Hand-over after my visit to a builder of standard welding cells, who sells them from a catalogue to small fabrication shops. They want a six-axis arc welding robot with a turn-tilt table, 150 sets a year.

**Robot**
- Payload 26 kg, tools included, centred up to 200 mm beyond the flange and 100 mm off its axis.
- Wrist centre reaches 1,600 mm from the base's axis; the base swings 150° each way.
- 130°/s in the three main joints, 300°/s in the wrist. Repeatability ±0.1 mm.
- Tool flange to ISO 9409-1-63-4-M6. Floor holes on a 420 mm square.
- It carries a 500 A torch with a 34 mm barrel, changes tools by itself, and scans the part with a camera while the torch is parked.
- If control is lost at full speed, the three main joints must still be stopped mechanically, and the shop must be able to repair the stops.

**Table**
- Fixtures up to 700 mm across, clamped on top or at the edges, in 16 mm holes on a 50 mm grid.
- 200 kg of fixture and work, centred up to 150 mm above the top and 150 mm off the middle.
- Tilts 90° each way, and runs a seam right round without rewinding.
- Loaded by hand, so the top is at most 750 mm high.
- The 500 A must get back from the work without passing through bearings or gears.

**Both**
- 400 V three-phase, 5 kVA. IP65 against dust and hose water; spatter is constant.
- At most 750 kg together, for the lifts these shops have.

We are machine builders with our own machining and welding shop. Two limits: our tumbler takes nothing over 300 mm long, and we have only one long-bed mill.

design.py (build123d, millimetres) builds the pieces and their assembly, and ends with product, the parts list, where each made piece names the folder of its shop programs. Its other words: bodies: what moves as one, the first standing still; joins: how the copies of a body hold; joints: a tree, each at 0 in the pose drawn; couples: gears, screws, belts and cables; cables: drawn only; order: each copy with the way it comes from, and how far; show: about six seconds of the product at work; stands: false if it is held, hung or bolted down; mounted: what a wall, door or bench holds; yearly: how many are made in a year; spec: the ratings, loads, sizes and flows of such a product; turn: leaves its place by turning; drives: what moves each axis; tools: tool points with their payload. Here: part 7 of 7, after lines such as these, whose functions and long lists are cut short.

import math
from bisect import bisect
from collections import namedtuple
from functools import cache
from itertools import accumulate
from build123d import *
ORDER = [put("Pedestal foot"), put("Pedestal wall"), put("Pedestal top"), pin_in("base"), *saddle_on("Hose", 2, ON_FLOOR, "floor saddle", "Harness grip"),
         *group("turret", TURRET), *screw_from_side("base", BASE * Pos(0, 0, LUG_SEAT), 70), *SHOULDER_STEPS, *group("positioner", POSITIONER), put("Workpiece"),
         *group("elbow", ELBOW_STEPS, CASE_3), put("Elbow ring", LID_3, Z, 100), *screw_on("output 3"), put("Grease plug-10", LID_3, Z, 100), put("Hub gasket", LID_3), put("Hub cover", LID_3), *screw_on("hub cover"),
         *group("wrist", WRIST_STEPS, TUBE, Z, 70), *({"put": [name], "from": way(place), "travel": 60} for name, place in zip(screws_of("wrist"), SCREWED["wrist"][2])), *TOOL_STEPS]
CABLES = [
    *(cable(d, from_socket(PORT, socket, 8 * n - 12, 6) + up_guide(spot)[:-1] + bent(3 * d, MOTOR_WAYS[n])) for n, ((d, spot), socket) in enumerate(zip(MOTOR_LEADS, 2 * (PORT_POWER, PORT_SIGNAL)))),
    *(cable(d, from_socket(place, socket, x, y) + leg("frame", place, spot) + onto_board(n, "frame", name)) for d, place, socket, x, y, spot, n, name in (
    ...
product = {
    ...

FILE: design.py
    # Supply, from the cabinet: each motor has a servo channel of its own on the 560 V link (400 V three-phase, 5 kVA). Stop button and door switch make a category 1 stop:
    # the drives halt and hold the arm until the brakes have closed, then safe torque off cuts them. Peak currents: axis 1 20 A, axis 2 24 A, axis 3, tilt and turn 12 A, axis 4 6 A, axis 5 5 A, axis 6 3.5 A.
    # Power socket 1: 40 A contacts for motors 1 and 2, 16 A for motors 3 to 6, 10 A for six brake lines and each board's 24 V loop and return. Signal socket 1: 36 of 42 contacts, six a motor.
    # Motor leads are screened torsion cable with thin ETFE cores. Axes 1 and 2: 4 x 2.5 mm2 and a brake pair, 11 across; axis 3, tilt and turn: 4 x 1 and a pair, 9; axis 4: 4 x 0.5 and a pair, 7;
    # axes 5 and 6: 4 x 0.5, 6 across in the arm and 5 in the wrist, each with a brake lead of 3 and a signal lead of 4. The arm's bundle is 24.2 across in fittings of 26, the wrist's 16 in liners of 21.
    # The wrist's harness is a part of its own, from the coupling under the hood to the plugs under the wrist cover. Hoses, fittings and grommets close round finished leads.
    # Earth: each power socket's earth pin -> the post beside it; 2.5 mm2 leads -> lugs on base, carousel and upper arm; the coupling's earth pin -> nose sleeve, torque tube and wrist body;
    # the earth core of each motor lead -> its motor and link. All lugs sit on bare metal, on serrated washers.
    # Brakes: 24 V 8 A (5.7 A used), from the brake contactor through one output for each axis -> brake board 1 in the base (axes 1, 2), 2 under the hood (axes 3 to 6) and 3 in the stand (tilt, turn).
    # Each line is fused at 2 A and quenched at 33 V, so that its brake closes in its rated time; without the cabinet, a 24 V release box on the power socket opens one brake at a time.
    # A board's brake pairs branch to each of its motors' cables; they are drawn as one lead to the nearest
    # The boards are varnished. Their lamps are for service, with the cover off.
    # Encoders and thermistors: 5 V 0.2 A each from their servo channel. The encoders count their turns without power, so there is no cell.
    # A housed motor's thermistor has two of the six cores of its signal lead. Axis 5's goes from the stator -> poles 5 and 6 of its socket -> a twisted pair of its own -> the coupling -> two of its six signal cores.
    # Power and signal socket 2, coded apart from the robot's -> tilt and turn motors, brakes and encoders. Camera, tool changer and collision sensor: 24 V 1 A and their inputs, from the sensor plug.
    # The camera stays on the robot's side of the tool changer, and scans the work before the weld while the torch hangs in the cell's rack by the carrier's hook; it doesn't watch the arc.
    # So only the collision sensor's lead is tied to the torch's hose; those of camera and changer hang free beside it.
    # Torch: 500 A, wire and gas from the welding source, through the hose plug; insulator, bushes and ceramic dowel keep the current off the wrist.
    # It returns by workpiece -> table -> faceplate -> slip ring -> three brushes -> busbar -> lug -> 95 mm2 work lead -> work plug; the table's insulator, bushes, screw caps and the brush posts keep it off the reducers.
    # The torch's hose hangs from a balancer in the cell's roof; its loop is drawn fixed to the frame
    "cables": CABLES,
    "order": ORDER,
    "show": [
        {"move": {"axis 2": -14, "axis 3": -12, "axis 5": 20}, "seconds": 0.6},
        {"move": {"axis 1": 28, "axis 4": 45, "axis 5": -30, "axis 6": 70, "tilt": 4, "turn": 90}, "seconds": 1.2},
        {"move": {"axis 1": 0, "axis 4": 0, "axis 5": 20, "axis 6": 0, "tilt": 0, "turn": 180}, "seconds": 1.2},
        {"move": {"axis 2": 0, "axis 3": 0, "axis 5": 0}, "seconds": 0.6},
        {"move": {"turn": -180}, "seconds": 3.6, "steady": True}],
    "stands": False,
    "mounted": ["Pedestal foot-1", "Stand foot-1"],
    # Mass, all estimated: 300 kg of robot, 60 kg of pedestal, 6 kg of tool and 270 kg of positioner and table.
    # IP65 is that of the motors, reducers and gasketed covers; the guide's cap, the neck's grommet and the stand's web and gasket shut the rooms of boards and sockets.
    # The positioner's motors are sealed themselves and stand outside those rooms. Hood, wrist cover and base are bedded in sealant and the pedestal in grout
    "spec": {"grams": 636000, "volts": 400, "watts": 5000, "ip": 65, "mates": [["Tool flange-1", "PCD 63"], ["Pedestal foot-1", "holes 420"]]},
}
